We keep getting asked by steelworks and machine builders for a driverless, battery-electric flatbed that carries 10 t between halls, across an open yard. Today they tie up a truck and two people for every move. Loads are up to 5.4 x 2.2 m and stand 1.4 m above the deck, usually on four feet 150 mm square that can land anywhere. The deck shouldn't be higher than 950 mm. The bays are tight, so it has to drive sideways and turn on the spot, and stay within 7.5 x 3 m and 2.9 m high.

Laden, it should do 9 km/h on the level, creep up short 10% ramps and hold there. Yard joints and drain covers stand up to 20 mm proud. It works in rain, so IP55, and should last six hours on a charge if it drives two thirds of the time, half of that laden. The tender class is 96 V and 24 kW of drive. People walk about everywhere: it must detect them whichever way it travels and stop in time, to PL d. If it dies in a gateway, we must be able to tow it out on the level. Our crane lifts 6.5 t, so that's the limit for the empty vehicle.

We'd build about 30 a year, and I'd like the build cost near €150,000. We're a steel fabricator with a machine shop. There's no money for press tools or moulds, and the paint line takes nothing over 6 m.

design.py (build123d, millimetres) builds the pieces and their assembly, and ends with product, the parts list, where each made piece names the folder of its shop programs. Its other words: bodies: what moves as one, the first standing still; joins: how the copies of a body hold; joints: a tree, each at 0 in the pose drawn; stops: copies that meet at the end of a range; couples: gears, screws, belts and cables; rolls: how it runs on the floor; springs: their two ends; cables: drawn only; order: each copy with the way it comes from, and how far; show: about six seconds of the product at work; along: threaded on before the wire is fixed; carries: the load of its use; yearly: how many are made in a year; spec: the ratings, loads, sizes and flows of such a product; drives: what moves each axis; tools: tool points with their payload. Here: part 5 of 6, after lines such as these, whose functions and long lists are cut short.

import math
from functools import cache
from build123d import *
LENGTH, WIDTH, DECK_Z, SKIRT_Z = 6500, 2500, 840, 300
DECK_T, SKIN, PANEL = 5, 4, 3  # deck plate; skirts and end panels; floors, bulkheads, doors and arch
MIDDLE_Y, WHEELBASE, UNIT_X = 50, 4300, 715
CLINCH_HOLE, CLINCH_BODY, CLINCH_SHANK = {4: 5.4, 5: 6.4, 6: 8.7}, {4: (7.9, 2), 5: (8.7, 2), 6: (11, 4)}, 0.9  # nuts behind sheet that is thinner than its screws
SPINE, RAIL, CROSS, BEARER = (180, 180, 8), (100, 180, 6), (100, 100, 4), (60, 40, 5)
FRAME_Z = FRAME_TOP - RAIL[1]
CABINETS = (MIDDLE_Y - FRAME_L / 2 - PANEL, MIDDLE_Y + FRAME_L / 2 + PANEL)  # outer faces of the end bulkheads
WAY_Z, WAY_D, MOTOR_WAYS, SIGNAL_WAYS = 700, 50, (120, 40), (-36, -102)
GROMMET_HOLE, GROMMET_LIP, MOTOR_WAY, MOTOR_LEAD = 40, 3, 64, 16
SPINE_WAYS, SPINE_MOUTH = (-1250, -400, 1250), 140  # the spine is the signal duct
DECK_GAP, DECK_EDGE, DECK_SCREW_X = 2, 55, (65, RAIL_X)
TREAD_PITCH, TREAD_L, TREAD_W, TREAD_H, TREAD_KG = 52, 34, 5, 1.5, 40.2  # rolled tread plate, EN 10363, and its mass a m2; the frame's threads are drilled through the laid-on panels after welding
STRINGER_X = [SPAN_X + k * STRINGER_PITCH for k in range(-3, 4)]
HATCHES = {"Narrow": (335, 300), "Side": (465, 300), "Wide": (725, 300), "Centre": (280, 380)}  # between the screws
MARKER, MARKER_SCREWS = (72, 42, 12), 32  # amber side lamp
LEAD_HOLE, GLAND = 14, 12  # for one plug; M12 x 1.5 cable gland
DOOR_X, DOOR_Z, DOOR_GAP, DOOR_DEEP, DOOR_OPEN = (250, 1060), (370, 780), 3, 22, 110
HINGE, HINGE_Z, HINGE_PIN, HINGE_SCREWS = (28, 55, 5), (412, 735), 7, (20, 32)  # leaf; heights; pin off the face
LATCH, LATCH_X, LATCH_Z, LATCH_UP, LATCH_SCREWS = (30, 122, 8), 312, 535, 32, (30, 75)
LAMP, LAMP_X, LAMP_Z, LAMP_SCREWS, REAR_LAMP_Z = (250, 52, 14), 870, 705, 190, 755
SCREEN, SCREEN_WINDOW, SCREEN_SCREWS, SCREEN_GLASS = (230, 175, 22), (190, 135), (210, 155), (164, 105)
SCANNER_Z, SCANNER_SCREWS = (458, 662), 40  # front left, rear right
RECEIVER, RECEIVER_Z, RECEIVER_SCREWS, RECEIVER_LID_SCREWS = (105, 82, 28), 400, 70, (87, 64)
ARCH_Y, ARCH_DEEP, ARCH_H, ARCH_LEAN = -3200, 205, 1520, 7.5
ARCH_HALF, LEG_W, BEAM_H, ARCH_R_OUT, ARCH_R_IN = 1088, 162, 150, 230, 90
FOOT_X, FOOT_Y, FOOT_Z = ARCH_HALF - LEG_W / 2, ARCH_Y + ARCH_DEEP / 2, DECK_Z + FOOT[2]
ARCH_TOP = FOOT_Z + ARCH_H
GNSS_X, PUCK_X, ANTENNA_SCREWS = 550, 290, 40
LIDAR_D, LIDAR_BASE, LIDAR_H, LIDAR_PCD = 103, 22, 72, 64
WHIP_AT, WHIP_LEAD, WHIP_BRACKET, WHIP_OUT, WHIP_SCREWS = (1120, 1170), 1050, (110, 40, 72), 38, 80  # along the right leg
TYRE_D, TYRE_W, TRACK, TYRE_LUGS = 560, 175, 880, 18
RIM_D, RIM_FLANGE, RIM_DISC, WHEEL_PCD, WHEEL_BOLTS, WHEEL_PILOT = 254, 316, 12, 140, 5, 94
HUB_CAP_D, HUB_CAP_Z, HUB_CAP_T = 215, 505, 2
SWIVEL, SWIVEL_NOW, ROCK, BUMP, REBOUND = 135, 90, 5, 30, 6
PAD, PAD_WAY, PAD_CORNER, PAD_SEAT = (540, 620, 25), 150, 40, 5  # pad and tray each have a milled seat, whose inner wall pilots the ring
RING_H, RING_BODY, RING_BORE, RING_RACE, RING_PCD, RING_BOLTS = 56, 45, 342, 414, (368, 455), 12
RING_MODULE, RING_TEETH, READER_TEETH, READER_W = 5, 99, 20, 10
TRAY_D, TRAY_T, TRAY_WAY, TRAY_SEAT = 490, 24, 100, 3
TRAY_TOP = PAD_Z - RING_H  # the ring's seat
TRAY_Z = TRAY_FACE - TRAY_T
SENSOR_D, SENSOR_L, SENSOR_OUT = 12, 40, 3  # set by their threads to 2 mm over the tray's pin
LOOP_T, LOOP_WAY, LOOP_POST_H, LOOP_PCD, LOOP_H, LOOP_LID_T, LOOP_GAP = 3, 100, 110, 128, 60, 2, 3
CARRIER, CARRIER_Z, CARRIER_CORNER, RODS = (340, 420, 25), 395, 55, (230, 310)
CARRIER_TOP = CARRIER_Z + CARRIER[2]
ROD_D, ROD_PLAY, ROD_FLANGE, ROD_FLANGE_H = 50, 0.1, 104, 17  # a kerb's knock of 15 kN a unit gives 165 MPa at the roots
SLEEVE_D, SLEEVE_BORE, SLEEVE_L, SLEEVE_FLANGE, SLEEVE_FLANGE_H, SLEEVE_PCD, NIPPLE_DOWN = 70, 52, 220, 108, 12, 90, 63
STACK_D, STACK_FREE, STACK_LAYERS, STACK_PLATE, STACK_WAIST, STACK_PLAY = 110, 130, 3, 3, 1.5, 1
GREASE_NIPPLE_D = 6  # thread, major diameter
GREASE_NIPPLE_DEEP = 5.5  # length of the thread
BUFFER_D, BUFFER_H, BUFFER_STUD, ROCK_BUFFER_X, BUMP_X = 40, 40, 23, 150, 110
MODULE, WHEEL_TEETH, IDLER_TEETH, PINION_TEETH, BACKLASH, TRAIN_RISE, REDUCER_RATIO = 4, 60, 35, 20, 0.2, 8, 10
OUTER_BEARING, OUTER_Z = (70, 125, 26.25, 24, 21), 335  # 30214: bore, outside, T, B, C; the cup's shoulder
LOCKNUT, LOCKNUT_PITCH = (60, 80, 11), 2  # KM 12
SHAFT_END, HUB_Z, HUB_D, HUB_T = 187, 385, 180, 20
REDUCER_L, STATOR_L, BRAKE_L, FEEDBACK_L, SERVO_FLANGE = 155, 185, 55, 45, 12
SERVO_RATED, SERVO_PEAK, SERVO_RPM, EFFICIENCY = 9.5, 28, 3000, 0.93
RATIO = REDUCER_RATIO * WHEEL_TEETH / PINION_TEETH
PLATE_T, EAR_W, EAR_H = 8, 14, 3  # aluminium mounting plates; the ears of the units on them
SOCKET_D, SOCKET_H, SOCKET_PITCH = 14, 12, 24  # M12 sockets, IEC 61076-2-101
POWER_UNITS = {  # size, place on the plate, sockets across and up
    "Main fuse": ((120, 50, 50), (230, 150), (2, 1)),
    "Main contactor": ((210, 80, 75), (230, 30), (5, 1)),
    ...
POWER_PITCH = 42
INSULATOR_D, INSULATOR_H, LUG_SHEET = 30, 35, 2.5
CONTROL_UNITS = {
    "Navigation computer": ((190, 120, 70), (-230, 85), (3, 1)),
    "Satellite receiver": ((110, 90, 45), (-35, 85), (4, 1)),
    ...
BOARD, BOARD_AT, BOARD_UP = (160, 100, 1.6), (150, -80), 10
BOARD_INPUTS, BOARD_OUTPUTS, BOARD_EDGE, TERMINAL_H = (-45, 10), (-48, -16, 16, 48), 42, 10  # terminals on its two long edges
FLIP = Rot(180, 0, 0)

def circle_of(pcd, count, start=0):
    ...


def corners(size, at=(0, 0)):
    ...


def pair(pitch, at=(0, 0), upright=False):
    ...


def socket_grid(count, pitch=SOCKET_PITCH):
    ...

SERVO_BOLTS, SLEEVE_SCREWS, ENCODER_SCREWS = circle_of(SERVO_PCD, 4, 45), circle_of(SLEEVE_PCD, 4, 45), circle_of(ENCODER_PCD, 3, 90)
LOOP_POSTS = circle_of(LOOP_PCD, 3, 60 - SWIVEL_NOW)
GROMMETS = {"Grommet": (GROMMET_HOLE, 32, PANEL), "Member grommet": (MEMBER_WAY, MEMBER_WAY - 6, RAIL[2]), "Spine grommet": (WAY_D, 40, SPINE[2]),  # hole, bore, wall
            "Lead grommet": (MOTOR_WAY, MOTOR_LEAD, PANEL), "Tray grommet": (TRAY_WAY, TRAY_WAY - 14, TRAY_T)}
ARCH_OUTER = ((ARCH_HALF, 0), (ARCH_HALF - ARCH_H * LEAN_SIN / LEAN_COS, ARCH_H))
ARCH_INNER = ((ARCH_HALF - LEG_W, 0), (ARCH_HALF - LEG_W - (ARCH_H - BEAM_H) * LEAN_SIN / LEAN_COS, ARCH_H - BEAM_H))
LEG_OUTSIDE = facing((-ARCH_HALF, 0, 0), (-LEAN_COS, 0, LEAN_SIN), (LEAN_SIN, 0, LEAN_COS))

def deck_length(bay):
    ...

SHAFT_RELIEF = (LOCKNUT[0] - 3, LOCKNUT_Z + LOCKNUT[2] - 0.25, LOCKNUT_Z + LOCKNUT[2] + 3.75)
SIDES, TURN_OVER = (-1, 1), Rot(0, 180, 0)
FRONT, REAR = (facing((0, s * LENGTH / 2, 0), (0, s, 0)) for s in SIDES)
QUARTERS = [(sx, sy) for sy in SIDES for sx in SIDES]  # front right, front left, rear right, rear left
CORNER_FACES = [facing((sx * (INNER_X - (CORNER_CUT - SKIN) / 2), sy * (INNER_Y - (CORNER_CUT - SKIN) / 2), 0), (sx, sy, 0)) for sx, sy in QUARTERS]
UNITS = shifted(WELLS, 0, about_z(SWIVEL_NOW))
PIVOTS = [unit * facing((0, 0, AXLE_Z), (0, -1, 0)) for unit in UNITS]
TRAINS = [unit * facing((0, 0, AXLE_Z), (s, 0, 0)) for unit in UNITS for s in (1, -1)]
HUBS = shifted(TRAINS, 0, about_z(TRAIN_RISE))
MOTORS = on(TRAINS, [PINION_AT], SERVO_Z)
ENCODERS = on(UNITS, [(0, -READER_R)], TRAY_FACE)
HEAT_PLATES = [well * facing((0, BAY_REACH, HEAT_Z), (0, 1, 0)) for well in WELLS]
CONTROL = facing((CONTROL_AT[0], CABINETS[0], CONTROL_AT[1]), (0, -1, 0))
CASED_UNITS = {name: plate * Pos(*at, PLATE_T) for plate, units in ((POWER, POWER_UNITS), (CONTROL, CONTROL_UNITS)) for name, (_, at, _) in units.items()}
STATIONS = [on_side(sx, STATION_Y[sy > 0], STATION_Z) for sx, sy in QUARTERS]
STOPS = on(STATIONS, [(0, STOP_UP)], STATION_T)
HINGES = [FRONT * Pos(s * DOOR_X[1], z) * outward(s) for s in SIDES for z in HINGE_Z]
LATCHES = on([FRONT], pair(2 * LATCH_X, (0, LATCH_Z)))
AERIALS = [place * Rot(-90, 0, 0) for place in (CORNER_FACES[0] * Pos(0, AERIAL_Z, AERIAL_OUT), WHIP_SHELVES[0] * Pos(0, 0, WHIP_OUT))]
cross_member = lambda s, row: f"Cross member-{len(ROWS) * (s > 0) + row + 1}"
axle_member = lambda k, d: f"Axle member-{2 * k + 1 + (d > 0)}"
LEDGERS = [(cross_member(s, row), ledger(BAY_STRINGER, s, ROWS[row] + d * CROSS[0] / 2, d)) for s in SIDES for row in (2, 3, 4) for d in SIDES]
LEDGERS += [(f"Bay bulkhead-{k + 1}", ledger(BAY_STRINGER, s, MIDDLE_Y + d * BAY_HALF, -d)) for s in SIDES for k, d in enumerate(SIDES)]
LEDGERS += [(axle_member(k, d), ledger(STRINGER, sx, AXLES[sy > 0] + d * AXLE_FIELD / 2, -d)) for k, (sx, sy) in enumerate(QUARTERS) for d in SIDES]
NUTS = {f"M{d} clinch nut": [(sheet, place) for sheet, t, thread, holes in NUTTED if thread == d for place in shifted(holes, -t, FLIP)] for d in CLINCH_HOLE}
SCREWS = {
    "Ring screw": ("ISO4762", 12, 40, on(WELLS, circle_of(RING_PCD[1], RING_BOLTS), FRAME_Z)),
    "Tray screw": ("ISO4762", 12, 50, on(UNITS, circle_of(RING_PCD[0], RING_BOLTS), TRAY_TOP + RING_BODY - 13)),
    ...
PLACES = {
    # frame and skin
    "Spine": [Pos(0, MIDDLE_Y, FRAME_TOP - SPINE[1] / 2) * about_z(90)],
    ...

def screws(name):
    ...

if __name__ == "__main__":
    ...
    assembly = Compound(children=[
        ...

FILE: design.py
        *screws("Bumper screw"),  # Bumper screw
        *screws("Guard screw"),  # Guard screw
        *screws("Scanner screw"),  # Scanner screw
        *screws("Aerial screw"),  # Aerial screw
        *screws("Receiver screw"),  # Receiver screw
        *screws("Light screw"),  # Light screw
        *screws("Foot screw"),  # Foot screw
        *screws("Cover screw"),  # Cover screw
        *screws("Camera screw"),  # Camera screw
        *screws("Antenna screw"),  # Antenna screw
        *screws("Lidar screw"),  # Lidar screw
        *screws("Cap screw"),  # Cap screw
        *screws("Canopy screw"),  # Canopy screw
        *screws("Pack screw"),  # Pack screw
        *screws("Plate screw"),  # Plate screw
        *screws("Drive screw"),  # Drive screw
        *screws("Power unit screw"),  # Power unit screw
        *screws("Control unit screw"),  # Control unit screw
        *screws("Busbar screw"),  # Busbar screw
        *screws("Terminal screw"),  # Terminal screw
        *screws("Board screw"),  # Board screw
    ])


# ================================================================ pieces
BLUE, DECK_BLUE, WHITE, BLACK, GREY = "#127be6 paint", "#5aa6ec paint", "#eef0f8 paint", "#1c1c20 paint", "#8e8f94 paint"
COAL, PALE = "#17171a plastic", "#d9dce6 plastic"
S355, S235, ALU, ALU_SHEET, GEAR_STEEL, SHAFT_STEEL = "structural steel S355", "mild steel S235", "aluminium 6061-T6", "aluminium 5052-H32", "case-hardening steel 16MnCr5", "alloy steel 42CrMo4"


def made(material, finish, *names, **more):
    return {name: {"folder": name.lower().replace(" ", "_"), "material": material, "finish": finish, **more} for name in names}


def bought(what, material, finish, grams, threads=(), **more):
    return {"bought": what, "material": material, "finish": finish, "grams": grams, **({"threads": list(threads)} if threads else {}), **more}


def threads(d, z0, z1, points=((0, 0),), male=False, pitch=None):
    pitch = pitch or {3: 0.5, 4: 0.7, 5: 0.8, 6: 1, 8: 1.25, 12: 1.75}[d]
    return [{"male": male, "d": d, "pitch": pitch, "from": [x, y, z0], "to": [x, y, z1]} for x, y in points]


def tread_plate(bay):
    """The stockholder cuts and countersinks it; the shop welds on its stringers and paints it."""
    width, length = (WIDTH - DECK_GAP) / 2, deck_length(bay)
    return bought(f"rolled tread plate EN 10363, {DECK_T} mm, cut to {width:.0f} x {length:.0f}", S235, DECK_BLUE, round(TREAD_KG * width * length / 1000))


SERVO = "servo motor 96 V 3 kW 3000 rpm, 9.5 N m, flange 130, with 24 V power-off brake of 32 N m and safe absolute encoder, M40 and M17 plugs, IP65"
REDUCER = "planetary gearbox 10:1, output flange 140, motor flange 130, 230 N m rated, 460 N m peak"
SLEWING_RING = "four-point slewing ring 503 x 342 x 56, 99 outer teeth of module 5, 12 holes, a centring bore and a dowel hole a ring, two grease ports in the inner ring's face, sealed"
ENCODER = "absolute multi-turn safety encoder 24 V, PL d, clamping flange 58, shaft 10 with flat"
WHEEL = "solid rubber tyre 6.50-10 on steel rim 5.00F-10, 2700 kg"
STOP = "emergency stop switch, 22 mm, latching head 40, 2 NC, 24 V, IP65"
DOOR_HINGE = "cabinet hinge 55 x 56, stainless, with its own stop at 110 degrees"
DOOR_LATCH = "cabinet handle latch 122 x 30, quarter turn with detents"
TOUCHSCREEN, LIDAR_UNIT = "touchscreen 7 inch, 24 V 7 W, IP65", "3D lidar, 32 lines, 24 V 12 W"
SAFETY_SCANNER = "270 degree outdoor safety laser scanner, IEC 61496 type 3, PL d, switched protective fields to 8.4 m, two safe outputs"
NEEDLE_BEARING, BEARING_STEEL = "needle bearing NK 35/30, 35 x 45 x 30", "bearing steel 100Cr6"
OUTER_TAPER, INNER_TAPER = "taper roller bearing 30214, 70 x 125 x 26.25", "taper roller bearing 30212, 60 x 110 x 23.75"
SELECTOR = "selector switch 22 mm, 24 V, IP65"
RELEASE_SET = "panel socket 22 mm, 4 poles, 24 V, IP67 also when open, with a hold-to-run button, 1 NO, on a plug-in lead of 8 m"  # button and lead aren't drawn
NIPPLE = bought("grease nipple M6, DIN 71412 A, straight", "zinc steel", "zinc steel", 3.1, threads(GREASE_NIPPLE_D, -GREASE_NIPPLE_DEEP, 0, male=True))
BUFFER = bought("rubber buffer 40 x 40, stud M8", "rubber", "black rubber", 85, threads(8, 0, -BUFFER_STUD, male=True))

# Bought plastic cases have brass inserts for their screws, and their own panel gaskets.
PIECES = {
    **made(S355, BLUE, "Spine", "Right rail", "Left rail", "Axle member", "Cross member", "Floor bearer", "Bearer boss", "Slewing pad", "Arch pad", "Load stop", "Ledger", "End stringer", "Tail stringer", "Short stringer", "Seam plate", "Corner stringer"),
    **made(S355, DECK_BLUE, "Bay stringer", "Axle stringer"),
    **made(S355, "#c9cad6 paint", "Lifting boss"),
    **made(S235, BLUE, "Bay bulkhead", "Front bulkhead", "Rear bulkhead", "Bay floor", "Front floor", "Rear floor", "Right skirt", "Left skirt", "Front panel", "Rear panel",
           "Front right corner", "Front left corner", "Rear right corner", "Rear left corner", "Corner band", "Corner ledge", "Corner soffit", "Charging recess", "Door frame", "Strap lug",
           "Right door", "Left door", "Console recess", "Aerial bracket", "Whip bracket", "Whip guard", "Outer anchor", *(f"{kind} {part}" for part in ("hatch", "rib") for kind in HATCHES)),
    **made(S235, DECK_BLUE, "Front plate"),
    **{f"{name} deck panel": tread_plate(bay) for name, bay in (("Front", 0), ("Middle", 1), ("Rear left", 3), ("Rear right", 3))},
    **made("stainless steel 304", "stainless steel", "Lifting plate"),
    **made(S235, BLACK, "Wheel arch trim"),
    **made("foam", "black foam", "Door seal", "Canopy gasket", *(f"{kind} gasket" for kind in HATCHES)),
    **made(S235, WHITE, "Station plate", "Scanner guard", "Front cheek", "Rear cheek", "Outer skin", "Inner skin", "Arch foot", "Leg cover", "Short leg cover", "Beam cover"),
    **made(ALU_SHEET, WHITE, "Canopy"),
    **made(ALU, BLUE, "Lidar pedestal", "Lidar cap"),
    **made("aluminium 6063-T6", "black anodised aluminium", "Bumper rail"),
    **made(S355, GREY, "Tray", "Carrier plate", "Carrier ear", "Bump post", "Swing beam", "Swing flange", "Gear cover"),
    **made(S355, GREY, "Motor skid", "Skid gusset", "Motor hood", "Guide sleeve"),
    **made(S235, "zinc steel", "Encoder bracket", "Keeper plate"),
    **made(S355, "zinc steel", "Rod washer"),
    **made(S235, "zinc steel", "Loop plate", "Inner anchor", "Loop lid"),
    **made(S235, "#c9cad6 paint", "Hub cap"),
    **made("ductile iron", GREY, "Gear case"),
    **made(GEAR_STEEL, "steel", "Wheel gear", "Idler gear", "Drive pinion", "Idler pin"),
    **made(SHAFT_STEEL, "steel", "Hub shaft", threads=threads(LOCKNUT[0], SHAFT_END, SHAFT_RELIEF[1], male=True, pitch=LOCKNUT_PITCH) + threads(16, HUB_Z + HUB_T, HUB_Z, circle_of(WHEEL_PCD, WHEEL_BOLTS), pitch=2)),
    **made(SHAFT_STEEL, "chrome", "Guide rod", "Rocking pin"),
    **made("steel C45", "steel", "Bearing spacer", "Bearing shim"),
    **made(S355, BLUE, "Pad stop pin", folder="stop_pin"),
    **made(S355, GREY, "Tray stop pin", folder="stop_pin"),
    **made("steel C45", "blackened steel", "Encoder pinion"),
    **made(ALU, "aluminium", "Heat plate", "Power plate", "Control plate"),
    **made("copper", "tin", "Busbar"),
    **made("FR4", "green", "Output board"),
    "Touchscreen": bought(TOUCHSCREEN, "ABS", "#8a8c96 plastic", 700, threads(4, 0, 9, corners(SCREEN_SCREWS))),
    "Screen glass": bought(TOUCHSCREEN, "glass", "#22222c plastic", 70),
    "Push button": bought("push button 22 mm, lit, 24 V, IP65", "stainless steel 304", "stainless steel", 45, threads(22, 0, -16, male=True, pitch=1.5)),
    "Button nut": bought("push button 22 mm, lit, 24 V, IP65", "brass C360", "nickel", 8, threads(22, 0, 5, pitch=1.5)),
    "Selector switch": bought(SELECTOR, "PA6", COAL, 25, threads(22, 0, -16, male=True, pitch=1.5)),
    "Selector nut": bought(SELECTOR, "brass C360", "nickel", 8, threads(22, 0, 5, pitch=1.5)),
    "Release socket": bought(RELEASE_SET, "PA6", COAL, 30, threads(22, -2, -16, male=True, pitch=1.5)),
    "Release nut": bought(RELEASE_SET, "PA6", "grey plastic", 4, threads(22, 0, 5, pitch=1.5)),
    "Loudspeaker": bought("voice alarm loudspeaker 24 V 10 W, IP65", "ABS", "#b9bfdc plastic", 450),
    "Fixed leaf": bought(DOOR_HINGE, "stainless steel 304", "stainless steel", 85),

    "Door leaf": bought(DOOR_HINGE, "stainless steel 304", "stainless steel", 60),
    "Latch housing": bought(DOOR_LATCH, "zinc", "chrome", 170, threads(4, 0, LATCH[2] - 1, [(0, up) for up in LATCH_SCREWS])),
    "Latch handle": bought(DOOR_LATCH, "zinc", "chrome", 90),
    "Latch cam": bought(DOOR_LATCH, "steel", "zinc steel", 30),
    "Signal lamp": bought("LED signal lamp, amber under smoked lens, 24 V 5 W, IP67", "PC", "#3c2a26 plastic", 180, threads(4, 0, 8, pair(LAMP_SCREWS))),
    "Marker lamp": bought("LED marker lamp, amber, 24 V 1.5 W, IP67", "PC", "#ffe27a plastic", 40, threads(4, 0, 8, pair(MARKER_SCREWS))),
    "Floor light": bought("LED line light, blue, 24 V 6 W, IP67", "aluminium", "aluminium", 190),
    "Stop body": bought(STOP, "PA6", COAL, 14, threads(22, -13, 0, male=True, pitch=1.5)),
    "Stop head": bought(STOP, "PA6", "#d2202a plastic", 14),
    "Stop nut": bought(STOP, "PA6", "grey plastic", 4, threads(22, 0, 5, pitch=1.5)),
    "Stop contacts": bought(STOP, "PA6", "grey plastic", 28),
    "Safety edge": bought("safety contact edge 48 x 60 x 2500, 8.2 kilohm, 24 V", "rubber EPDM", "black rubber", 4500),
    "Dome scanner": bought(f"{SAFETY_SCANNER}, domed hood, 24 V 7 W, IP67", "PC", COAL, 270, threads(4, 0, 9, pair(SCANNER_SCREWS))),
    "Ring scanner": bought(f"{SAFETY_SCANNER}, 24 V 4 W, IP65", "PC", COAL, 670, threads(4, 0, 9, pair(SCANNER_SCREWS))),
    "Stub aerial": bought("rod aerial 433 MHz, stud M12 x 1", "ABS", COAL, 45, threads(12, 0, -12, male=True, pitch=1)),
    "Whip aerial": bought("whip aerial 450 MHz for RTK corrections, stud M12 x 1", "stainless steel 304", COAL, 110, threads(12, 0, -12, male=True, pitch=1)),
    "Aerial nut": bought("lock nut M12 x 1", "brass C360", "nickel", 5, threads(12, 0, 5, pitch=1)),
    "Remote receiver": bought("safety radio remote receiver 24 V 2 W, with two-channel stop contacts of PL d that open on the handset's stop button or a lost link, IP65", "ABS", PALE, 220, threads(4, 0, 9, pair(RECEIVER_SCREWS))),
    "Charging inlet": bought("DC charging inlet 150 V 160 A, finger-proof, with pilot contacts, auxiliary supply contacts 24 V 20 A and a two-channel plug switch", "PA6-GF30", "#0c48c8 plastic", 480),
    "Isolator": bought("battery isolator switch 150 V 400 A", "PA6-GF30", "#8a8c96 plastic", 420),
    "Canopy spacer": bought("spacer sleeve 5.3 x 10 x 5", "aluminium", "aluminium", 0.8),
    "Camera": bought("panel camera, Ethernet, 24 V 4 W, IP67", "aluminium", BLACK, 380),
    "Satellite antenna": bought("GNSS survey antenna 160, 5 V 0.2 W", "ASA", PALE, 420, threads(5, 0, 10, pair(ANTENNA_SCREWS, upright=True))),
    "Radio antenna": bought("5G and Wi-Fi disc antenna 150", "ASA", COAL, 300, threads(5, 0, 10, pair(ANTENNA_SCREWS, upright=True))),
    "Lidar base": bought(LIDAR_UNIT, "aluminium", "aluminium", 450, threads(5, 0, 12, circle_of(LIDAR_PCD, 3))),
    "Lidar head": bought(LIDAR_UNIT, "PC", COAL, 500, threads(5, LIDAR_H, LIDAR_H - 12, circle_of(LIDAR_PCD, 3))),
    "Slewing outer ring": bought(SLEWING_RING, SHAFT_STEEL, "blackened steel", 17500, threads(12, 0, -24, circle_of(RING_PCD[1], RING_BOLTS))),
    "Slewing inner ring": bought(SLEWING_RING, SHAFT_STEEL, "blackened steel", 13500),
    "Plate nut": {"bought": "ISO7040 M6"},
    "Cable gland": {"bought": f"GLAND M{GLAND}"},
    "Pinion circlip": bought("shaft circlip DIN 471 32 x 1.5, groove 30.3 x 1.6", "spring steel", "blackened spring steel", 3.467),
    "Case dowel": {"bought": "ISO2338 10x30"},
    "Pad dowel": {"bought": "ISO2338 10x20"},
    "Tray dowel": {"bought": "ISO2338 10x20"},
    "Loop post": bought(f"hexagon standoff M6 x {LOOP_POST_H}, male and female", "steel", "zinc steel", 74, threads(6, 0, -10, male=True) + threads(6, LOOP_POST_H, LOOP_POST_H - 13)),
    "Lid post": bought(f"hexagon standoff M6 x {LOOP_H}, male and female", "steel", "zinc steel", 40, threads(6, 0, -10, male=True) + threads(6, LOOP_H, LOOP_H - 13)),
    "Hole plug": bought("hole plug 14, for 4 mm sheet", "rubber EPDM", "black rubber", 2),
    "Set screw": {"bought": "ISO4026 M4x10"},
    "Proximity sensor": bought("inductive proximity sensor M12 x 1, 4 mm, 24 V 0.2 W", "brass C360", "nickel", 25, threads(SENSOR_D, 0, SENSOR_OUT + PAD[2], male=True, pitch=1)),
    "Swivel encoder": bought(ENCODER, "aluminium", "aluminium", 300, threads(3, 0, -6, ENCODER_SCREWS)),
    "Encoder shaft": bought(ENCODER, "stainless steel 304", "stainless steel", 40),
    "Spring stack": bought(f"rubber-metal layer spring {STACK_D} x {SLEEVE_D + STACK_PLAY}, {STACK_LAYERS} bonded layers of 70 Shore A, free length {STACK_FREE}, 18000 N at 45 mm", "rubber NR", "black rubber", 1280),
    "Guide bush": bought("wrapped bush ISO 3547 50 x 55 x 40, greased", "steel with bronze and POM lining", "bronze", 115),
    "Rod wiper": bought("rod wiper 50 x 60 x 7, steel cased", "rubber NBR", "black rubber", 14),
    "Bump buffer": BUFFER,
    "Rock buffer": BUFFER,
    "Pivot bush": bought("flanged composite bush 50 x 55 x 32.5", "steel with bronze and PTFE lining", "bronze", 125),
    "Thrust ring": bought("support ring DIN 988 S 50 x 62 x 3, hardened and ground", "spring steel", "ground steel", 25),
    "Breather": bought("breather plug M12 x 1.5", "brass C360", "brass", 25, threads(12, 0, -12, male=True, pitch=1.5)),
    "Case plug": bought("screw plug DIN 908 M12 x 1.5", "steel", "zinc steel", 13, threads(12, 0, -12, male=True, pitch=1.5)),
    "Outer cup": bought(OUTER_TAPER, BEARING_STEEL, "ground steel", 412),
    "Outer cone": bought(OUTER_TAPER, BEARING_STEEL, "ground steel", 838),
    "Inner cup": bought(INNER_TAPER, BEARING_STEEL, "ground steel", 290),
    "Inner cone": bought(INNER_TAPER, BEARING_STEEL, "ground steel", 590),
    "Hub seal": bought("rotary shaft seal 100 x 125 x 12, type A, nbr", "rubber NBR", "black rubber", 105),
    "Locknut": bought("self-locking shaft nut M60 x 2", "steel", "blackened steel", 170, threads(LOCKNUT[0], 0, LOCKNUT[2], pitch=LOCKNUT_PITCH)),
    "Needle ring": bought(NEEDLE_BEARING, BEARING_STEEL, "ground steel", 70),
    "Needle row": bought(NEEDLE_BEARING, BEARING_STEEL, "ground steel", 42),
    "Gear key": bought("parallel key DIN6885 A 18 x 11 x 45", "steel C45", "steel", 64),
    "Pinion key": bought("parallel key DIN6885 A 10 x 8 x 36", "steel C45", "steel", 21),
    "Reducer housing": bought(REDUCER, "steel", "#a39a9c paint", 6200, threads(8, -REDUCER_L, 18 - REDUCER_L, SERVO_BOLTS)),
    "Reducer output": bought(REDUCER, SHAFT_STEEL, "steel", 2400),
    "Reducer input": bought(REDUCER, SHAFT_STEEL, "steel", 700),
    "Servo stator": bought(SERVO, "aluminium", BLACK, 8200),
    "Servo rotor": bought(SERVO, "steel", "steel", 3600),
    "Servo brake": bought(SERVO, "steel", BLACK, 2400),
    "Servo encoder": bought(SERVO, "aluminium", BLACK, 600),
    "Rim": bought(WHEEL, "steel", BLACK, 11000, threads(6, HUB_CAP_Z - TRACK / 2, HUB_CAP_Z - TRACK / 2 - 14, circle_of(WHEEL_PCD, WHEEL_BOLTS, 36))),
    "Tyre": bought(WHEEL, "rubber NR", "black rubber", 33000),
    **{name: bought(f"rubber grommet {hole} x {bore} x {wall}", "rubber EPDM", "black rubber", round((hole**2 - bore**2) * (wall + 2 * GROMMET_LIP) / 900)) for name, (hole, bore, wall) in GROMMETS.items()},
    "Lead grommet": bought(f"slit sealing grommet {MOTOR_WAY} x {MOTOR_LEAD} x {PANEL}, laid round a lead that has its plugs", "rubber EPDM", "black rubber", 38),
    **{f"M{d} clinch nut": {"bought": f"CLINCH M{d}"} for d in CLINCH_HOLE},
    "Grease nipple": NIPPLE,
    "Ring nipple": NIPPLE,
    "Servo drive": bought("two-channel servo drive 96 V, 2 x 40 A, 2 x 120 A peak, with safe stop 1, safe torque off, safe brake control, safe speed and a 24 V brake release input, PL d", "aluminium", BLACK, 5200),
    "Battery pack": bought("lithium iron phosphate battery 48 V 360 Ah with BMS, protection and thermistors", "steel", "#3a3d44 paint", 175000),
    "Insulator": bought("busbar insulator M6 x 35", "bakelite", "#a8281e plastic", 45, threads(6, 0, -PLATE_T, male=True) + threads(6, INSULATOR_H, INSULATOR_H - 13)),
    "Cable lug": bought("tubular cable lug M8", "copper", "tin", 30),
    "Board standoff": bought("hexagon standoff M3 x 10, male and female", "brass C360", "nickel", 2, threads(3, 0, -6, male=True) + threads(3, BOARD_UP, BOARD_UP - 6.5)),
    "Main fuse": bought("fuse 315 A 150 V DC in holder", "PA6-GF30", COAL, 300),
    "Charge fuse": bought("fuse 160 A 150 V DC in holder", "PA6-GF30", COAL, 200),
    "Brake relay": bought("safety relay 24 V DC 16 A, two force-guided contacts in series with feedback, coil 24 V", "PC", "#f0c818 plastic", 450),
    "Release relay": bought("safety relay 24 V DC 16 A, two force-guided contacts in series with feedback, coil 24 V, own supply for its button circuit", "PC", "#f0c818 plastic", 520),
    "Standby battery": bought("lithium iron phosphate standby battery 24 V 12 Ah with 2 A charger, BMS, protection, thermistor and 15 A fuse", "ABS", COAL, 3100),
    "Diode module": bought("redundancy diode module 24 V, 2 x 20 A inputs, two outputs fused at 15 and 4 A", "aluminium", "aluminium", 380),
    "Branch fuses": bought("covered fuse box 150 V DC, 4 x 100 A", "PA6-GF30", COAL, 750),
    "Control fuse": bought("fuse 15 A 150 V DC in holder", "PA6-GF30", COAL, 90),
    "Charge contactor": bought("DC contactor 200 A 150 V, coil 24 V", "PA6-GF30", COAL, 650),
    "Main contactor": bought("DC contactor 400 A 150 V with precharge relay and resistor, coil 24 V", "PA6-GF30", COAL, 1100),
    "Converter": bought("DC-DC converter 96 V to 24 V 600 W, two outputs fused at 15 A, cuts out under 90 V", "aluminium", "aluminium", 1900),
    "Navigation computer": bought("fanless navigation computer 24 V 60 W", "aluminium", BLACK, 2100),
    "Satellite receiver": bought("RTK satellite and inertial receiver 24 V 5 W", "aluminium", "aluminium", 450),
    "Ethernet switch": bought("Ethernet switch, 9 ports with power, 24 V 6 W", "aluminium", GREY, 550),
    "Radio router": bought("5G, Wi-Fi and UHF router 24 V 6 W", "aluminium", BLACK, 300),
    "Vehicle controller": bought("vehicle controller, CANopen, 24 V 8 W", "aluminium", "aluminium", 800),
    "Safety controller": bought("two-channel safety controller 24 V 8 W, PL e, with CANopen Safety", "PC", "#f0c818 plastic", 750),
    "Distributor": bought("fused distributor 24 V, M23 inlet 30 A, 8 ways of 4 A", "PA6", "grey plastic", 220),
    **{name: {"bought": f"{standard} M{d}x{length}"} for name, (standard, d, length, _) in SCREWS.items()},
    "Hatch screw": bought("shoulder panel screw M6 x 10, shoulder 12 x 4.6, head 24 with sealing washer", "stainless steel 304", BLACK, 20, threads(6, 0, -10, male=True)),
}
PIECES["Tray"]["threads"] = threads(12, TRAY_T - TRAY_SEAT, 0, circle_of(RING_PCD[0], RING_BOLTS)) + threads(6, TRAY_T, 0, LOOP_POSTS)
PIECES["Outer skin"]["threads"] = [*threads(GLAND, ARCH_H - PANEL, ARCH_H, pitch=1.5),
                                   {"male": False, "d": GLAND, "pitch": 1.5, **{end: list((LEG_OUTSIDE * Pos(0, WHIP_LEAD, z)).position) for end, z in (("from", -PANEL), ("to", 0))}}]
for name in ("Trim screw", "Deck screw"):
    PIECES[name]["finish"] = "blackened steel"


# ================================================================ bodies, joints and joins
def share(name, k=0, among=1):
    """The numbers of the copies that belong to the k-th of several like assemblies."""
    count = len(PLACES[name]) // among
    return range(k * count, (k + 1) * count)


def copies(names, k=0, among=1):
    return [f"{name}-{i + 1}" for name in ([names] if isinstance(names, str) else names) for i in share(name, k, among)]


def nuts_on(sheet):
    """The clinch nuts of a sheet: their name and number."""
    return [(name, i) for name, nuts in NUTS.items() for i, (host, _) in enumerate(nuts) if host == sheet]


def spot(place, *at):
    return (place * Pos(*at)).position


def heading(place, *way):
    return spot(place, *way) - place.position


def numbers(vector):
    return [round(v, 4) + 0.0 for v in vector]


def each(name, others, how):
    """Joins each copy of a piece to its own copy of each of the others."""
    return [[f"{name}-{i + 1}", f"{other}-{i * len(PLACES[other]) // len(PLACES[name]) + 1}", how] for other in others for i in range(len(PLACES[name]))]


def hinge(name, parent, place, axis=None, **more):
    return {"name": name, "type": "hinge", "on": parent, "moves": name, "at": numbers(place.position), "axis": axis or numbers(heading(place, 0, 0, 1)), **more}


UNIT_NAMES = ("front right", "front left", "rear right", "rear left")
TRAIN_NAMES = [f"{unit} {letter}" for unit in UNIT_NAMES for letter in "AB"]
AXLE_WAY = [0, 1, 0]
BODIES, JOINTS, STOPPED, COUPLES, SPRINGS, DRIVES = {"frame": copies("Spine")}, [], [], [], [], []

for k, (unit, place) in enumerate(zip(UNIT_NAMES, UNITS)):
    swivel, reader, suspension, rocker = (f"{unit} {part}" for part in ("swivel", "angle encoder", "suspension", "rocker"))
    BODIES[swivel] = copies(("Tray", "Slewing inner ring", "Tray screw", "Tray stop pin", "Tray grommet", "Guide rod", "Rod screw", "Rod washer", "Washer screw", "Spring stack",
                             "Encoder bracket", "Bracket screw", "Swivel encoder", "Encoder screw", "Tray dowel", "Loop post", "Loop plate", "Inner anchor", "Lid post", "Loop lid", "Loop screw", "Ring nipple"), k, 4)
    BODIES[reader] = copies(("Encoder shaft", "Encoder pinion", "Set screw"), k, 4)
    BODIES[suspension] = copies(("Carrier plate", "Carrier ear", "Guide sleeve", "Guide bush", "Rod wiper", "Sleeve screw", "Grease nipple", "Bump post", "Post screw", "Bump buffer", "Rock buffer",
                                 "Rocking pin", "Thrust ring", "Keeper plate", "Keeper screw"), k, 4)
    BODIES[rocker] = copies(("Swing beam", "Swing flange", "Pivot bush", "Flange screw", "Gear case", "Gear cover", "Case dowel", "Case screw", "Breather", "Case plug", "Outer cup", "Inner cup", "Hub seal",
                             "Idler pin", "Needle row", "Reducer housing", "Reducer screw", "Servo stator", "Servo brake", "Servo encoder", "Motor screw", "Motor skid", "Skid gusset", "Motor hood", "Shield screw"), k, 4)
    # The swivel has no motor of its own: the unit's two wheels turn it.
    # Suspension and rocker follow the ground, into hollows and over kerbs.
    # Their ranges end where the buffers first touch; the rubber gives 6 mm more
    JOINTS += [hinge(swivel, "frame", place * Pos(0, 0, TRAY_TOP + RING_H / 2), range=[-SWIVEL - SWIVEL_NOW, SWIVEL - SWIVEL_NOW]),
               hinge(reader, swivel, ENCODERS[k]),
               {**hinge(suspension, swivel, place * Pos(0, 0, CARRIER_Z), range=[-REBOUND, BUMP]), "type": "slide"},
               hinge(rocker, suspension, PIVOTS[k], range=[-ROCK, ROCK])]
    STOPPED += [{"joint": swivel, "at": s * SWIVEL - SWIVEL_NOW, "between": [f"Tray stop pin-{k + 1}", pin]} for s, pin in zip(SIDES, copies("Pad stop pin", k, 4))]
    STOPPED += [{"joint": suspension, "at": -REBOUND, "between": [f"Guide sleeve-{4 * k + 1}", f"Rod washer-{4 * k + 1}"]},
                {"joint": suspension, "at": BUMP, "between": [f"Bump buffer-{2 * k + 1}", f"Tray-{k + 1}"]}]
    STOPPED += [{"joint": rocker, "at": s * ROCK, "between": [f"Swing beam-{k + 1}", buffer]} for s, buffer in zip(SIDES, copies("Rock buffer", k, 4))]
    COUPLES.append({"follows": reader, "drive": swivel, "ratio": RING_TEETH / READER_TEETH, "between": [f"Encoder pinion-{k + 1}", f"Slewing outer ring-{k + 1}"]})
    SPRINGS += [{"copy": copy, "from": [swivel, numbers(spot(place, *at, TRAY_Z - ROD_FLANGE_H))], "to": [suspension, numbers(spot(place, *at, CARRIER_TOP))]} for copy, at in zip(copies("Spring stack", k, 4), corners(RODS))]

for k, train in enumerate(TRAIN_NAMES):
    wheel, idler, pinion, rotor = (f"{train} {part}" for part in ("wheel", "idler", "pinion", "rotor"))
    rocker, n = f"{UNIT_NAMES[k // 2]} rocker", k + 1
    BODIES[wheel] = copies(("Hub shaft", "Outer cone", "Inner cone", "Bearing spacer", "Bearing shim", "Gear key", "Wheel gear", "Locknut", "Rim", "Tyre", "Wheel bolt", "Hub cap", "Hub cap screw"), k, 8)
    BODIES[idler] = copies(("Idler gear", "Needle ring"), k, 8)  # the needles roll between ring and pin, but stand with the pin
    BODIES[pinion] = copies(("Reducer output", "Pinion key", "Drive pinion", "Pinion circlip"), k, 8)
    BODIES[rotor] = copies(("Servo rotor", "Reducer input"), k, 8)
    JOINTS += [hinge(wheel, rocker, HUBS[k] * Pos(0, 0, OUTER_Z), AXLE_WAY), hinge(idler, rocker, PLACES["Needle ring"][k], AXLE_WAY),
               hinge(pinion, rocker, PLACES["Reducer output"][k], AXLE_WAY), hinge(rotor, rocker, MOTORS[k], AXLE_WAY)]
    COUPLES += [{"follows": idler, "drive": wheel, "ratio": -WHEEL_TEETH / IDLER_TEETH, "between": [f"Idler gear-{n}", f"Wheel gear-{n}"]},
                {"follows": pinion, "drive": idler, "ratio": -IDLER_TEETH / PINION_TEETH, "between": [f"Drive pinion-{n}", f"Idler gear-{n}"]},
                {"follows": rotor, "drive": pinion, "ratio": REDUCER_RATIO, "between": [f"Reducer input-{n}", f"Reducer output-{n}"], "unit": True}]
    # Laden, the level asks 108 N m and speeding up at 0.25 m/s2 245; a ramp of 10% asks 645 for a short time, and 18 N m of each brake.
    DRIVES.append({"joint": wheel, "by": [f"Servo stator-{n}", f"Servo rotor-{n}"], "rated": round(SERVO_RATED * RATIO * EFFICIENCY), "peak": round(SERVO_PEAK * RATIO * EFFICIENCY), "speed": SERVO_RPM * 6 / RATIO, "brake": True})

CONSOLE_PARTS = ("Console recess", "Touchscreen", "Screen glass", "Screen screw", "Push button", "Button nut", "Selector switch", "Selector nut", "Loudspeaker", "Speaker screw")
for k, (s, side) in enumerate(zip(SIDES, ("right", "left"))):
    door, latch, leaf = f"{side} door", f"{side} latch", f"{side.title()} door-1"
    BODIES[door] = [leaf, f"Strap lug-{2 * k + 1}", *(f"{name}-{i + 1}" for name, i in nuts_on(f"{side.title()} door")),
                    *copies(("Door leaf", "Latch housing", "Latch screw"), k, 2), *copies(("Signal lamp", "Lamp screw"), k, 4), *(copies(CONSOLE_PARTS) if s < 0 else []),
                    *(screw for i, screw in enumerate(copies("Hinge screw", k, 2)) if i % 4 < 2)]
    BODIES[latch] = copies(("Latch handle", "Latch cam"), k, 2)
    JOINTS += [hinge(door, "frame", HINGES[2 * k] * Pos(0, 0, HINGE_PIN), [0, 0, s], range=[0, DOOR_OPEN], after={latch: 90}),
               hinge(latch, door, LATCHES[k], [0, -s, 0], range=[0, 90], holds_by=[f"Latch handle-{k + 1}", f"Latch housing-{k + 1}"])]
    STOPPED += [{"joint": door, "at": 0, "between": [leaf, f"Door seal-{k + 1}"]}, {"joint": door, "at": DOOR_OPEN, "between": [f"Door leaf-{2 * k + 1}", "Front panel-1"]}]

for k, (unit, place) in enumerate(zip(UNIT_NAMES, STOPS)):
    BODIES[f"{unit} stop button"] = copies("Stop head", k, 4)
    JOINTS.append({**hinge(f"{unit} stop button", "frame", place * Pos(0, 0, 10) * FLIP, range=[0, 5]), "type": "slide"})

SKIRTS, PANELS, RAILS = ("Right skirt-1", "Left skirt-1"), ("Front panel-1", "Rear panel-1"), ("Right rail-1", "Left rail-1")
CORNER_PLATES = [f"{unit.capitalize()} corner" for unit in UNIT_NAMES]
AXLE_PANELS = ("Front deck panel-1", "Front deck panel-2", "Rear right deck panel-1", "Rear left deck panel-1")
# Frame, skin, arch, carriers and swing frames are MAG welded. Screws without a locking nut are set in threadlocker.
# The outside seams of body and arch are ground flush, and their edges dressed with a flap disc, before painting.
# Gear cases are closed with liquid gasket and filled with fluid grease. Deck panels, station plates, arch feet and arch covers
# are bedded in sealant, and the bulkheads' signal grommets are packed once the cables lie in them. None of these is drawn
JOINS = [
    *each("Cross member", ["Spine"], "weld"),
    *[[member, rail, "weld"] for k, rail in enumerate(RAILS) for member in copies("Cross member", k, 2) + copies("Lifting boss")[k::2]],
    *each("Axle member", ("Spine", "Slewing pad"), "weld"),
    *[[member, RAILS[i // 2 % 2], "weld"] for i, member in enumerate(copies("Axle member"))],
    *[[wall, beam, "weld"] for wall in copies(("Bay bulkhead", "Front bulkhead", "Rear bulkhead")) for beam in ("Spine-1", *RAILS, *SKIRTS)],
    *[[wall, cross_member(s, row), "weld"] for wall, row in (("Bay bulkhead-1", 1), ("Bay bulkhead-2", 5), ("Rear bulkhead-1", 6)) for s in SIDES],
    *[[ledger, wall, "weld"] for ledger, (wall, _) in zip(copies("Ledger"), LEDGERS)],
    *each("Bay stringer", ["Middle deck panel"], "weld"),
    *[[beam, panel, "weld"] for k, panel in enumerate(AXLE_PANELS) for beam in copies("Axle stringer", k, 4)],
    *[[beam, member, "weld"] for k, (sx, sy) in enumerate(QUARTERS) for beam in copies("End stringer", k, 4) for member in (axle_member(k, sy), cross_member(sx, 3 + 3 * sy))],
    *each("Tail stringer", ("Rear bulkhead", "Rear panel"), "weld"),
    *[[beam, member, "weld"] for k, (sx, sy) in enumerate(QUARTERS) for beam in copies("Short stringer", k, 4) for member in (axle_member(k, -sy), cross_member(sx, 3 + 2 * sy))],
    *[["Seam plate-1", other, "weld"] for other in ("Rear bulkhead-1", "Rear panel-1", *copies("Tail stringer")[::len(STRINGER_X) + 1])],
    *[[beam, wall, "weld"] for beam, corner in zip(copies("Corner stringer"), CORNER_PLATES[2:]) for wall in ("Rear bulkhead-1", f"{corner}-1")],
    *[[sheet, wall, "weld"] for sheet, walls in (("Bay floor-1", copies("Bay bulkhead")), ("Front floor-1", ["Front bulkhead-1", PANELS[0]]), ("Rear floor-1", ["Rear bulkhead-1", PANELS[1]])) for wall in (*walls, *SKIRTS)],
    *[[bearer, other, "weld"] for bearer in copies("Floor bearer") for other in ("Bay floor-1", *SKIRTS)],
    *[[wall, rail, "weld"] for wall, rail in zip(SKIRTS, RAILS)],
    *[[f"{corner}-1", other, "weld"] for k, corner in enumerate(CORNER_PLATES) for other in (SKIRTS[k % 2], PANELS[k // 2], f"Corner ledge-{k + 1}", f"Corner soffit-{k + 1}")],
    *[[band, other, "weld"] for k, band in enumerate(copies("Corner band")) for other in (SKIRTS[k % 2], PANELS[k // 2])],
    *[[plate, other, "weld"] for k, plate in enumerate(copies("Lifting plate")) for other in (SKIRTS[k % 2], RAILS[k % 2], f"Lifting boss-{k + 1}")],
    *[["Front plate-1", other, "weld"] for other in (PANELS[0], *SKIRTS, "Spine-1", *copies(("Arch pad", "Load stop")))],
    *each("Arch pad", ["Front bulkhead"], "weld"),
    *each("Charging recess", ["Left skirt"], "weld"),
    *each("Door frame", ["Front panel"], "weld"),
    *each("Door seal", ["Door frame"], "glue"),
    *each("Canopy gasket", ["Inner skin"], "glue"),
    *[[lug, host, "weld"] for lug, host in zip(copies("Strap lug"), ("Right door-1", "Door frame-1", "Left door-1", "Door frame-2"))],
    *[join for kind in HATCHES for join in each(f"{kind} rib", [f"{kind} hatch"], "weld")],
    *each("Bearer boss", ["Floor bearer"], "weld"),
    *each("Pad stop pin", ["Slewing pad"], "weld"),
    *each("Tray stop pin", ["Tray"], "weld"),
    *each("Outer anchor", ["Slewing pad"], "weld"),
    *each("Inner anchor", ["Loop plate"], "weld"),
    *each("Skid gusset", ["Motor skid"], "weld"),
    *each("Console recess", ["Right door"], "weld"),
    *[[f"{cheek} cheek-1", f"{skin} skin-1", "weld"] for cheek in ("Front", "Rear") for skin in ("Outer", "Inner")],
    *each("Arch foot", ("Front cheek", "Rear cheek", "Outer skin", "Inner skin"), "weld"),
    *each("Carrier ear", ["Carrier plate"], "weld"),
    *each("Swing flange", ["Swing beam"], "weld"),
    *[join for name, host in (("Pivot bush", "Swing beam"), ("Guide bush", "Guide sleeve"), ("Rod wiper", "Guide sleeve"), ("Pad dowel", "Slewing pad"), ("Tray dowel", "Tray"), ("Case dowel", "Gear case"), ("Outer cup", "Gear case"),
                              ("Hub seal", "Gear case"), ("Idler pin", "Gear case"), ("Inner cup", "Gear cover"), ("Outer cone", "Hub shaft"), ("Inner cone", "Hub shaft"), ("Needle ring", "Idler gear"))
      for join in each(name, [host], "press")],
    *[[f"{name}-{i + 1}", f"{sheet}-1", "press"] for name, nuts in NUTS.items() for i, (sheet, _) in enumerate(nuts)],
    *each("Reducer input", ["Servo rotor"], "press"),  # a keyed hub that the reducer's own collar clamps
    *each("Safety edge", ["Bumper rail"], "press"),  # its rubber foot is drawn into the rail, and grips there
    *[[grommet, axle_member(k, -sy), "snap"] for k, (_, sy) in enumerate(QUARTERS) for grommet in copies("Member grommet", k, 4)],
    *[join for name, host in (("Grommet", "Bay bulkhead"), ("Lead grommet", "Bay bulkhead"), ("Spine grommet", "Spine"), ("Tray grommet", "Tray"), ("Hole plug", "Right skirt"))
      for join in each(name, [host], "snap")],
    *each("Pinion circlip", ["Reducer output"], "snap"),
]


# ================================================================ order of assembly
def put(name, k=0, among=1, way=(0, 0, 1), travel=None, only=None):
    """Steps that bring in a share of a piece's copies, each from a way of its own frame; those that come the same way go in together."""
    travel, by_way = travel or (SCREWS[name][2] + 4 if name in SCREWS else 400), {}
    for i in share(name, k, among) if only is None else only:
        by_way.setdefault(tuple(numbers(heading(PLACES[name][i], *way).normalized())), []).append(f"{name}-{i + 1}")
    return [{"put": names, "from": list(along), "travel": travel} for along, names in by_way.items()]


def put_all(*names, k=0, among=1, way=(0, 0, 1), travel=None):
    return [step for name in names for step in put(name, k, among, way, travel)]


def bring(names, place, *moves):
    """One step for a bought unit or a group, along moves given in the frame of a place, from its seat outward."""
    path = [heading(place, *move) for move in moves]
    return [{"put": names, **({"path": [numbers(move) for move in path]} if len(path) > 1 else {"from": numbers(path[0].normalized()), "travel": round(path[0].length)})}]


def group(name, first, steps, place, *moves):
    """What is built aside on its first piece, and then brought in."""
    return [{"group": name, "steps": [{"put": [first]}, *steps]}, *bring([f"@{name}"], place, *moves)]


WORLD, BACK = Pos(), (0, 0, -1)


def nut_steps(sheet):
    return [step for name in NUTS for step in put(name, travel=40, only=[i for nut, i in nuts_on(sheet) if nut == name])]


def with_nuts(sheet, *move, more=()):
    """A sheet gets its clinch nuts on the bench."""
    return group(f"{sheet.lower()} with nuts", f"{sheet}-1", [*nut_steps(sheet), *more], PLACES[sheet][0], move)


def hatch_steps(kind, k):
    count = len(PLACES[f"{kind} hatch"])
    return group(f"{kind.lower()} hatch {k + 1}", f"{kind} hatch-{k + 1}", put(f"{kind} rib", k, count, (0, 1, 0), 40), PLACES[f"{kind} hatch"][k], (0, 0, 150))


def train_steps(k):
    """The wheel bearings are set, and the reducer and the motor changed, with the case closed."""
    name, place, mine = TRAIN_NAMES[k], TRAINS[k], dict(k=k, among=8)
    unit = lambda names, z: bring(copies(names, k, 8), place, (0, 0, z))
    idler = group(f"{name} idler", f"Idler gear-{k + 1}", unit(("Needle ring", "Needle row"), 80), place, (0, 0, -150))
    reducer = [{"group": f"{name} reducer", "steps": [{"put": copies(("Reducer housing", "Reducer output", "Reducer input"), k, 8)}, *put("Pinion key", way=(1, 0, 0), travel=150, **mine),
                                                      *put_all("Drive pinion", "Pinion circlip", travel=80, **mine)]}, *bring([f"@{name} reducer"], place, (0, 0, -120))]
    skid = group(f"{name} skid", f"Motor skid-{k + 1}", put("Skid gusset", way=(0, 1, 0), travel=60, **mine), place, (0, -250, 0))
    steps = [*unit(("Outer cup", "Outer cone"), 80), *unit("Hub seal", 40), *unit("Hub shaft", 230), *unit("Bearing spacer", -200), *bring([f"Gear key-{k + 1}"], HUBS[k], (15, 0, 0), (0, 0, -120)),
             *unit("Wheel gear", -150), *unit("Idler pin", -150), *idler, *unit("Case dowel", -80), *unit("Gear cover", -150), *put("Case screw", **mine),
             *unit("Bearing shim", -250), *unit(("Inner cup", "Inner cone"), -250), *unit("Locknut", -250), *reducer, *put("Reducer screw", travel=REDUCER_L + 30, **mine),
             *unit(("Servo stator", "Servo rotor", "Servo brake", "Servo encoder"), -100), *put("Motor screw", **mine), *skid, *bring([f"Motor hood-{k + 1}"], place, (0, 200, 0)),
             *put("Shield screw", **mine), *put_all("Breather", "Case plug", travel=120, **mine)]
    return [*group(f"{name} train", f"Gear case-{k + 1}", steps, place, (0, 0, 650)), *put("Flange screw", **mine)]


def unit_steps(k):
    name, place, mine = UNIT_NAMES[k], UNITS[k], dict(k=k, among=4)
    swing = group(f"{name} swing frame", f"Swing beam-{k + 1}", put_all("Swing flange", "Pivot bush", travel=100, **mine), place, (0, 0, -250))
    reader = group(f"{name} encoder", f"Encoder bracket-{k + 1}", [*bring(copies(("Swivel encoder", "Encoder shaft"), k, 4), place, (0, 0, -60)), *put("Encoder screw", **mine), *put_all("Encoder pinion", "Set screw", travel=80, **mine)], place, (0, -150, 0))
    tray = group(f"{name} tray", f"Tray-{k + 1}", [*put_all("Tray stop pin", "Tray dowel", "Tray grommet", "Guide rod", travel=60, **mine), *put("Rod screw", **mine), *bring(copies(("Slewing outer ring", "Slewing inner ring"), k, 4), place, (0, 0, 150)),
                                                   *put("Tray screw", **mine), *reader, *put_all("Bracket screw", "Loop post", **mine), *put("Ring nipple", travel=35, **mine)], place, (0, 0, 400))
    loop = group(f"{name} loop plate", f"Loop plate-{k + 1}", put("Inner anchor", travel=40, **mine), place, (0, 0, 300))
    wheels = [step for t in (2 * k, 2 * k + 1) for step in (*bring(copies(("Rim", "Tyre"), t, 8), TRAINS[t], (0, 0, 200)), *put_all("Wheel bolt", "Hub cap", "Hub cap screw", k=t, among=8))]
    steps = [*put("Carrier ear", way=(0, -1, 0), **mine), *put_all("Bump post", "Post screw", **mine), *put("Guide sleeve", way=BACK, **mine), *put_all("Sleeve screw", "Grease nipple", travel=35, **mine),
             *put_all("Guide bush", "Rod wiper", "Bump buffer", "Rock buffer", travel=80, **mine), *swing, *put("Thrust ring", way=(0, -1, 0), travel=100, **mine), *put("Rocking pin", **mine), *bring([f"Keeper plate-{k + 1}"], PIVOTS[k], (0, 10, 0), (0, 0, 200)), *put("Keeper screw", **mine),
             *train_steps(2 * k), *train_steps(2 * k + 1), *put("Spring stack", **mine), *tray, *put_all("Rod washer", "Washer screw", **mine), *wheels]
    return [*group(f"{name} unit", f"Carrier plate-{k + 1}", steps, place, (0, 0, -700)), *put("Ring screw", **mine), *loop, *put_all("Lid post", "Loop lid", "Loop screw", **mine)]


def pad_steps(k):
    """All that is welded on or beside a pad is welded first. Its seat is then milled, and the group goes into the frame."""
    mine, ledgers = dict(k=k, among=4), [i for i, (wall, _) in enumerate(LEDGERS) if wall in copies("Axle member", k, 4)]
    steps = [*put_all("Pad stop pin", "Outer anchor", "Axle member", travel=200, **mine), *put("Ledger", travel=100, only=ledgers)]
    return group(f"{UNIT_NAMES[k]} pad", f"Slewing pad-{k + 1}", steps, WORLD, (QUARTERS[k][0] * 400, 0, 0))


def deck_steps(panel, stringer, k):
    """A deck panel is laid on with its stringers."""
    return group(f"{panel.lower()} with stringers", panel, put(stringer, k, 4, BACK, 40), WORLD, (0, 0, 400))


def door_steps(k):
    side, mine = ("Right", "Left")[k], dict(k=k, among=2)
    console = [*put("Console recess"), *bring(copies(("Touchscreen", "Screen glass")), FRONT, (0, 0, 150)), *put_all("Screen screw", "Push button", "Button nut", "Selector switch", "Selector nut", "Loudspeaker", "Speaker screw")]
    hinge_screws = lambda half: put("Hinge screw", only=[i for i in share("Hinge screw", k, 2) if i % 4 // 2 == half])
    steps = [*nut_steps(f"{side} door"), *put("Strap lug", way=(0, 1, 0), travel=40, only=[2 * k]), *console * (k == 0), *put_all("Signal lamp", "Lamp screw", k=k, among=4), *bring(copies(("Latch housing", "Latch handle"), k, 2), FRONT, (0, 0, 100)), *put("Latch screw", **mine),
             *[step for h in (2 * k, 2 * k + 1) for step in bring(copies(("Fixed leaf", "Door leaf"), h, 4), FRONT, (0, 0, 100))], *hinge_screws(0)]
    return [*group(f"{side.lower()} door", f"{side} door-1", steps, FRONT, (0, 0, 300)), *hinge_screws(1), *bring([f"Latch cam-{k + 1}"], LATCHES[k], (0, 0, -60), (0, 0, -1), (-SIDES[k] * LATCH_X, 0, 0), (0, 0, 200))]


def station_steps(k):
    mine = dict(k=k, among=4)
    steps = [*bring(copies(("Stop body", "Stop head"), k, 4), STOPS[k], (0, 0, 60)), *put("Stop nut", **mine), *put("Stop contacts", way=BACK, **mine), *put_all("Marker lamp", "Marker screw", **mine)]
    return [*group(f"{UNIT_NAMES[k]} station", f"Station plate-{k + 1}", steps, STATIONS[k], (0, 0, 150)), *put("Station screw", **mine)]


FRAME_STEPS = [
    {"put": ["Spine-1"]}, *put("Cross member", way=(1, 0, 0)), *[step for k in range(4) for step in pad_steps(k)], *put("Right rail", way=(0, 1, 0)), *put("Left rail", way=(0, -1, 0)),
    *put("Lifting boss"), *put("Pad dowel", way=BACK, travel=40),
    *put("Bay bulkhead", way=(0, -1, 0), travel=700), *put_all("Front bulkhead", "Rear bulkhead"), *put_all("Bay floor", "Front floor", "Rear floor", way=BACK), *put("Floor bearer", way=(1, 0, 0), travel=2600), *put("Bearer boss", travel=60),
    *with_nuts("Right skirt", 0, 0, 400), *with_nuts("Left skirt", 0, 0, 400, more=with_nuts("Charging recess", 0, 0, 300)), *put("Lifting plate"),
    *put_all(*CORNER_PLATES[::3], way=(0, 1, 0), travel=700), *with_nuts(CORNER_PLATES[1], 0, 700, 0), *with_nuts(CORNER_PLATES[2], 0, 700, 0), *with_nuts("Rear panel", 0, 0, 400),
    *with_nuts("Front panel", 0, 0, 300, more=[*put("Door frame"), *put("Strap lug", way=(0, 1, 0), travel=40, only=[1, 3])]),
    *put_all("Corner ledge", "Corner soffit", travel=700), *put("Corner band", way=(1, 1, 0)), *put("Ledger", only=[i for i, (wall, _) in enumerate(LEDGERS) if wall not in copies("Axle member")]),
    *put_all("End stringer", "Short stringer", "Tail stringer", "Seam plate"), *bring(copies("Corner stringer"), WORLD, (0, 0, 400)), *put_all("Arch pad", "Front plate", "Load stop"),
]
POWER_STEPS = [
    *put_all("Grommet", "Lead grommet", travel=60), *put_all("Member grommet", "Spine grommet", travel=30),
    *[step for k in range(4) for step in group(f"{UNIT_NAMES[k]} drive", f"Heat plate-{k + 1}", put_all("Servo drive", "Drive screw", k=k, among=4), HEAT_PLATES[k], (0, 0, 100), (0, 600, 0))],
    *group("power plate", "Power plate-1", put_all(*POWER_UNITS, "Power unit screw", "Insulator", "Busbar", "Busbar screw", "Cable lug", "Terminal screw"), WORLD, (0, 0, 700)),
    *group("control plate", "Control plate-1", put_all(*CONTROL_UNITS, "Control unit screw", "Board standoff", "Output board", "Board screw"), CONTROL, (0, 0, 100), (0, 15, 0), (0, 0, 500)),
    *put("Plate screw", only=range(16), travel=200), *put("Plate screw", only=range(16, 20), travel=450),
    *put("Plate nut", travel=30), *put("Battery pack", travel=700), *put_all("Pack screw", "Charging inlet", "Isolator", "Inlet screw", "Isolator screw"),
    *put("Release socket", travel=120), *put("Release nut", travel=80),
]

ARCH_STEPS = [
    *put("Outer skin", way=(0, -1, 0)), *with_nuts("Inner skin", 0, -400, 0), *put("Front cheek"), *put("Arch foot", way=BACK), *put("Cable gland", only=[3, 4]),
    *group("lidar", "Lidar pedestal-1", [*bring(copies(("Lidar base", "Lidar head")), WORLD, (0, 0, 100)), *put_all("Lidar screw", "Lidar cap", "Cap screw")], WORLD, (0, 0, 100)),
    *put_all("Satellite antenna", "Radio antenna", "Antenna screw", "Camera", "Camera screw", "Whip bracket", "Whip guard"), *put("Aerial screw", only=range(4, 8)), *put("Whip aerial", travel=500),
    *bring(["Aerial nut-2"], AERIALS[1], (0, 0, -20), (0, -200, 0)), *put_all("Leg cover", "Short leg cover", "Beam cover", travel=60), *put_all("Cover screw", "Canopy gasket", "Canopy spacer", "Canopy", "Canopy screw"),
]
FITTING_STEPS = [
    *put("Cable gland", only=range(3)), *put_all("Floor light", "Light screw", "Hole plug", "Remote receiver"), *put("Aerial bracket", only=[0]), *put("Aerial screw", only=range(2)),
    *bring(copies("Receiver screw"), WORLD, (15, 15, 0), (300, 0, 50), (0, -300, 0)),
    *bring(["Stub aerial-1"], AERIALS[0], (0, 0, 20), (0, -200, 0)), *bring(["Aerial nut-1"], AERIALS[0], (0, 0, -20), (0, -200, 0)),
    *bring(["Aerial bracket-2"], CORNER_FACES[0], (0, 165, 0), (0, 0, 200)), *put("Aerial screw", only=range(2, 4)),
    *put_all("Scanner guard", "Guard screw"), *put_all("Dome scanner", "Ring scanner", way=(0, -1, 0)), *put_all("Scanner screw", "Bumper rail", "Bumper screw"), *put("Safety edge", way=(1, 0, 0), travel=2600),
    *[step for k in range(4) for step in station_steps(k)], *put("Signal lamp", 1, 2), *[step for k, s in ((2, 1), (3, -1)) for step in bring(copies("Lamp screw", k, 4), WORLD, (0, -30, 0), (30 * s, 0, 0), (0, 0, 200))], *put("Door seal"), *door_steps(0), *door_steps(1),
    *put_all(*(f"{kind} gasket" for kind in HATCHES)), *[step for kind in HATCHES for k in share(f"{kind} hatch") for step in hatch_steps(kind, k)], *put_all("Hatch screw", "Wheel arch trim", "Trim screw"),
    *[step for k, panel in enumerate(AXLE_PANELS) for step in deck_steps(panel, "Axle stringer", k)],
    *[step for k, panel in enumerate(copies("Middle deck panel")) for step in deck_steps(panel, "Bay stringer", k)], *put("Deck screw"),
]
ORDER = [*FRAME_STEPS, *put("Proximity sensor"), *[step for k in range(4) for step in unit_steps(k)], *POWER_STEPS,
         *group("arch", "Rear cheek-1", ARCH_STEPS, WORLD, (0, 0, 300)), *put("Foot screw"), *FITTING_STEPS]


# ================================================================ cables
# They are tied to the frame every 300 mm, and those in a swivel are made for drag chains; ties, plugs and the webs of a bonded band aren't drawn
def cable(d, colour, *legs):
    """A cable through corners, which are rounded to five diameters. A leg is a point on the frame, or (body, point)."""
    bodies, points = zip(*[leg if isinstance(leg, tuple) and isinstance(leg[0], str) else ("frame", leg) for leg in legs])
    points = [Vector(p) for p in points]
    runs = [b - a for a, b in zip(points, points[1:])]
    through = [(bodies[0], points[0], runs[0])]
    for k, (before, after) in enumerate(zip(runs, runs[1:]), 1):
        room = min(before.length * (0.9 if k == 1 else 0.48), after.length * (0.9 if k == len(runs) - 1 else 0.48))
        back = min(max(5 * d * math.tan(math.radians(before.get_angle(after)) / 2), 2 * d), room)
        through += [(bodies[k], points[k] - before.normalized() * back, before), (bodies[k], points[k] + after.normalized() * back, after)]
    through.append((bodies[-1], points[-1], runs[-1]))
    return {"d": d, "finish": f"{colour} rubber", "through": [[body, [round(v, 1) for v in at], numbers(way.normalized())] for body, at, way in through]}


def plug(place, at, lead=50, body="frame"):
    """The legs from a socket's mouth straight out along z; a negative lead runs the other way."""
    return [(body, spot(place, *at)), (body, spot(place, at[0], at[1], at[2] + lead))]


def socket(name, k, lead=None):
    """A cased unit's k-th socket. In the cabinet its cable comes forward to a lane of its own."""
    size, _, count = (POWER_UNITS | CONTROL_UNITS)[name]
    at = socket_grid(count, POWER_PITCH if name in POWER_UNITS else SOCKET_PITCH)[k]
    return plug(CASED_UNITS[name], (*at, size[2] + SOCKET_H), lead or 130 + 9 * k - size[2])


def terminal(x, edge, lane=0):
    return plug(PLACES["Output board"][0], (x, edge * BOARD_EDGE, BOARD[2] + TERMINAL_H), 130 + 9 * lane)


def link(d, colour, start, end, *between):
    return cable(d, colour, *start, *between, *reversed(end))


def duct(lane, exit=None):
    """Along the spine from the front cabinet: to its far end, or out of a hole (number, side, offset along and up) in its wall."""
    x, z = 14 * (lane % 7 - 3), WAY_Z + 30 * (lane // 7)
    if exit is None:
        return [(x, CABINETS[0] - 110, z), (x, CABINETS[1] + 70, z)]
    hole, side, along, up = exit
    y, low = MIDDLE_Y + SPINE_WAYS[hole] + along, WAY_Z + up
    return [(x, CABINETS[0] - 110, z), *([(x, y - 300, z)] if z != low else []), (x, y, low), (side * (SPINE[0] / 2 + 70), y, low)]


def up_the_arch(s, lane, x):
    """From the cabinet up the leg on side s, and along the beam to x."""
    y, knee = FOOT_Y + 10 * lane, (ARCH_OUTER[1][0] + ARCH_INNER[1][0]) / 2
    return [(s * FOOT_X, y, FRAME_Z), (s * FOOT_X, y, FOOT_Z + 60), (s * knee, y, ARCH_TOP - BEAM_H / 2), *([(x, y, ARCH_TOP - BEAM_H / 2)] if x is not None else [])]
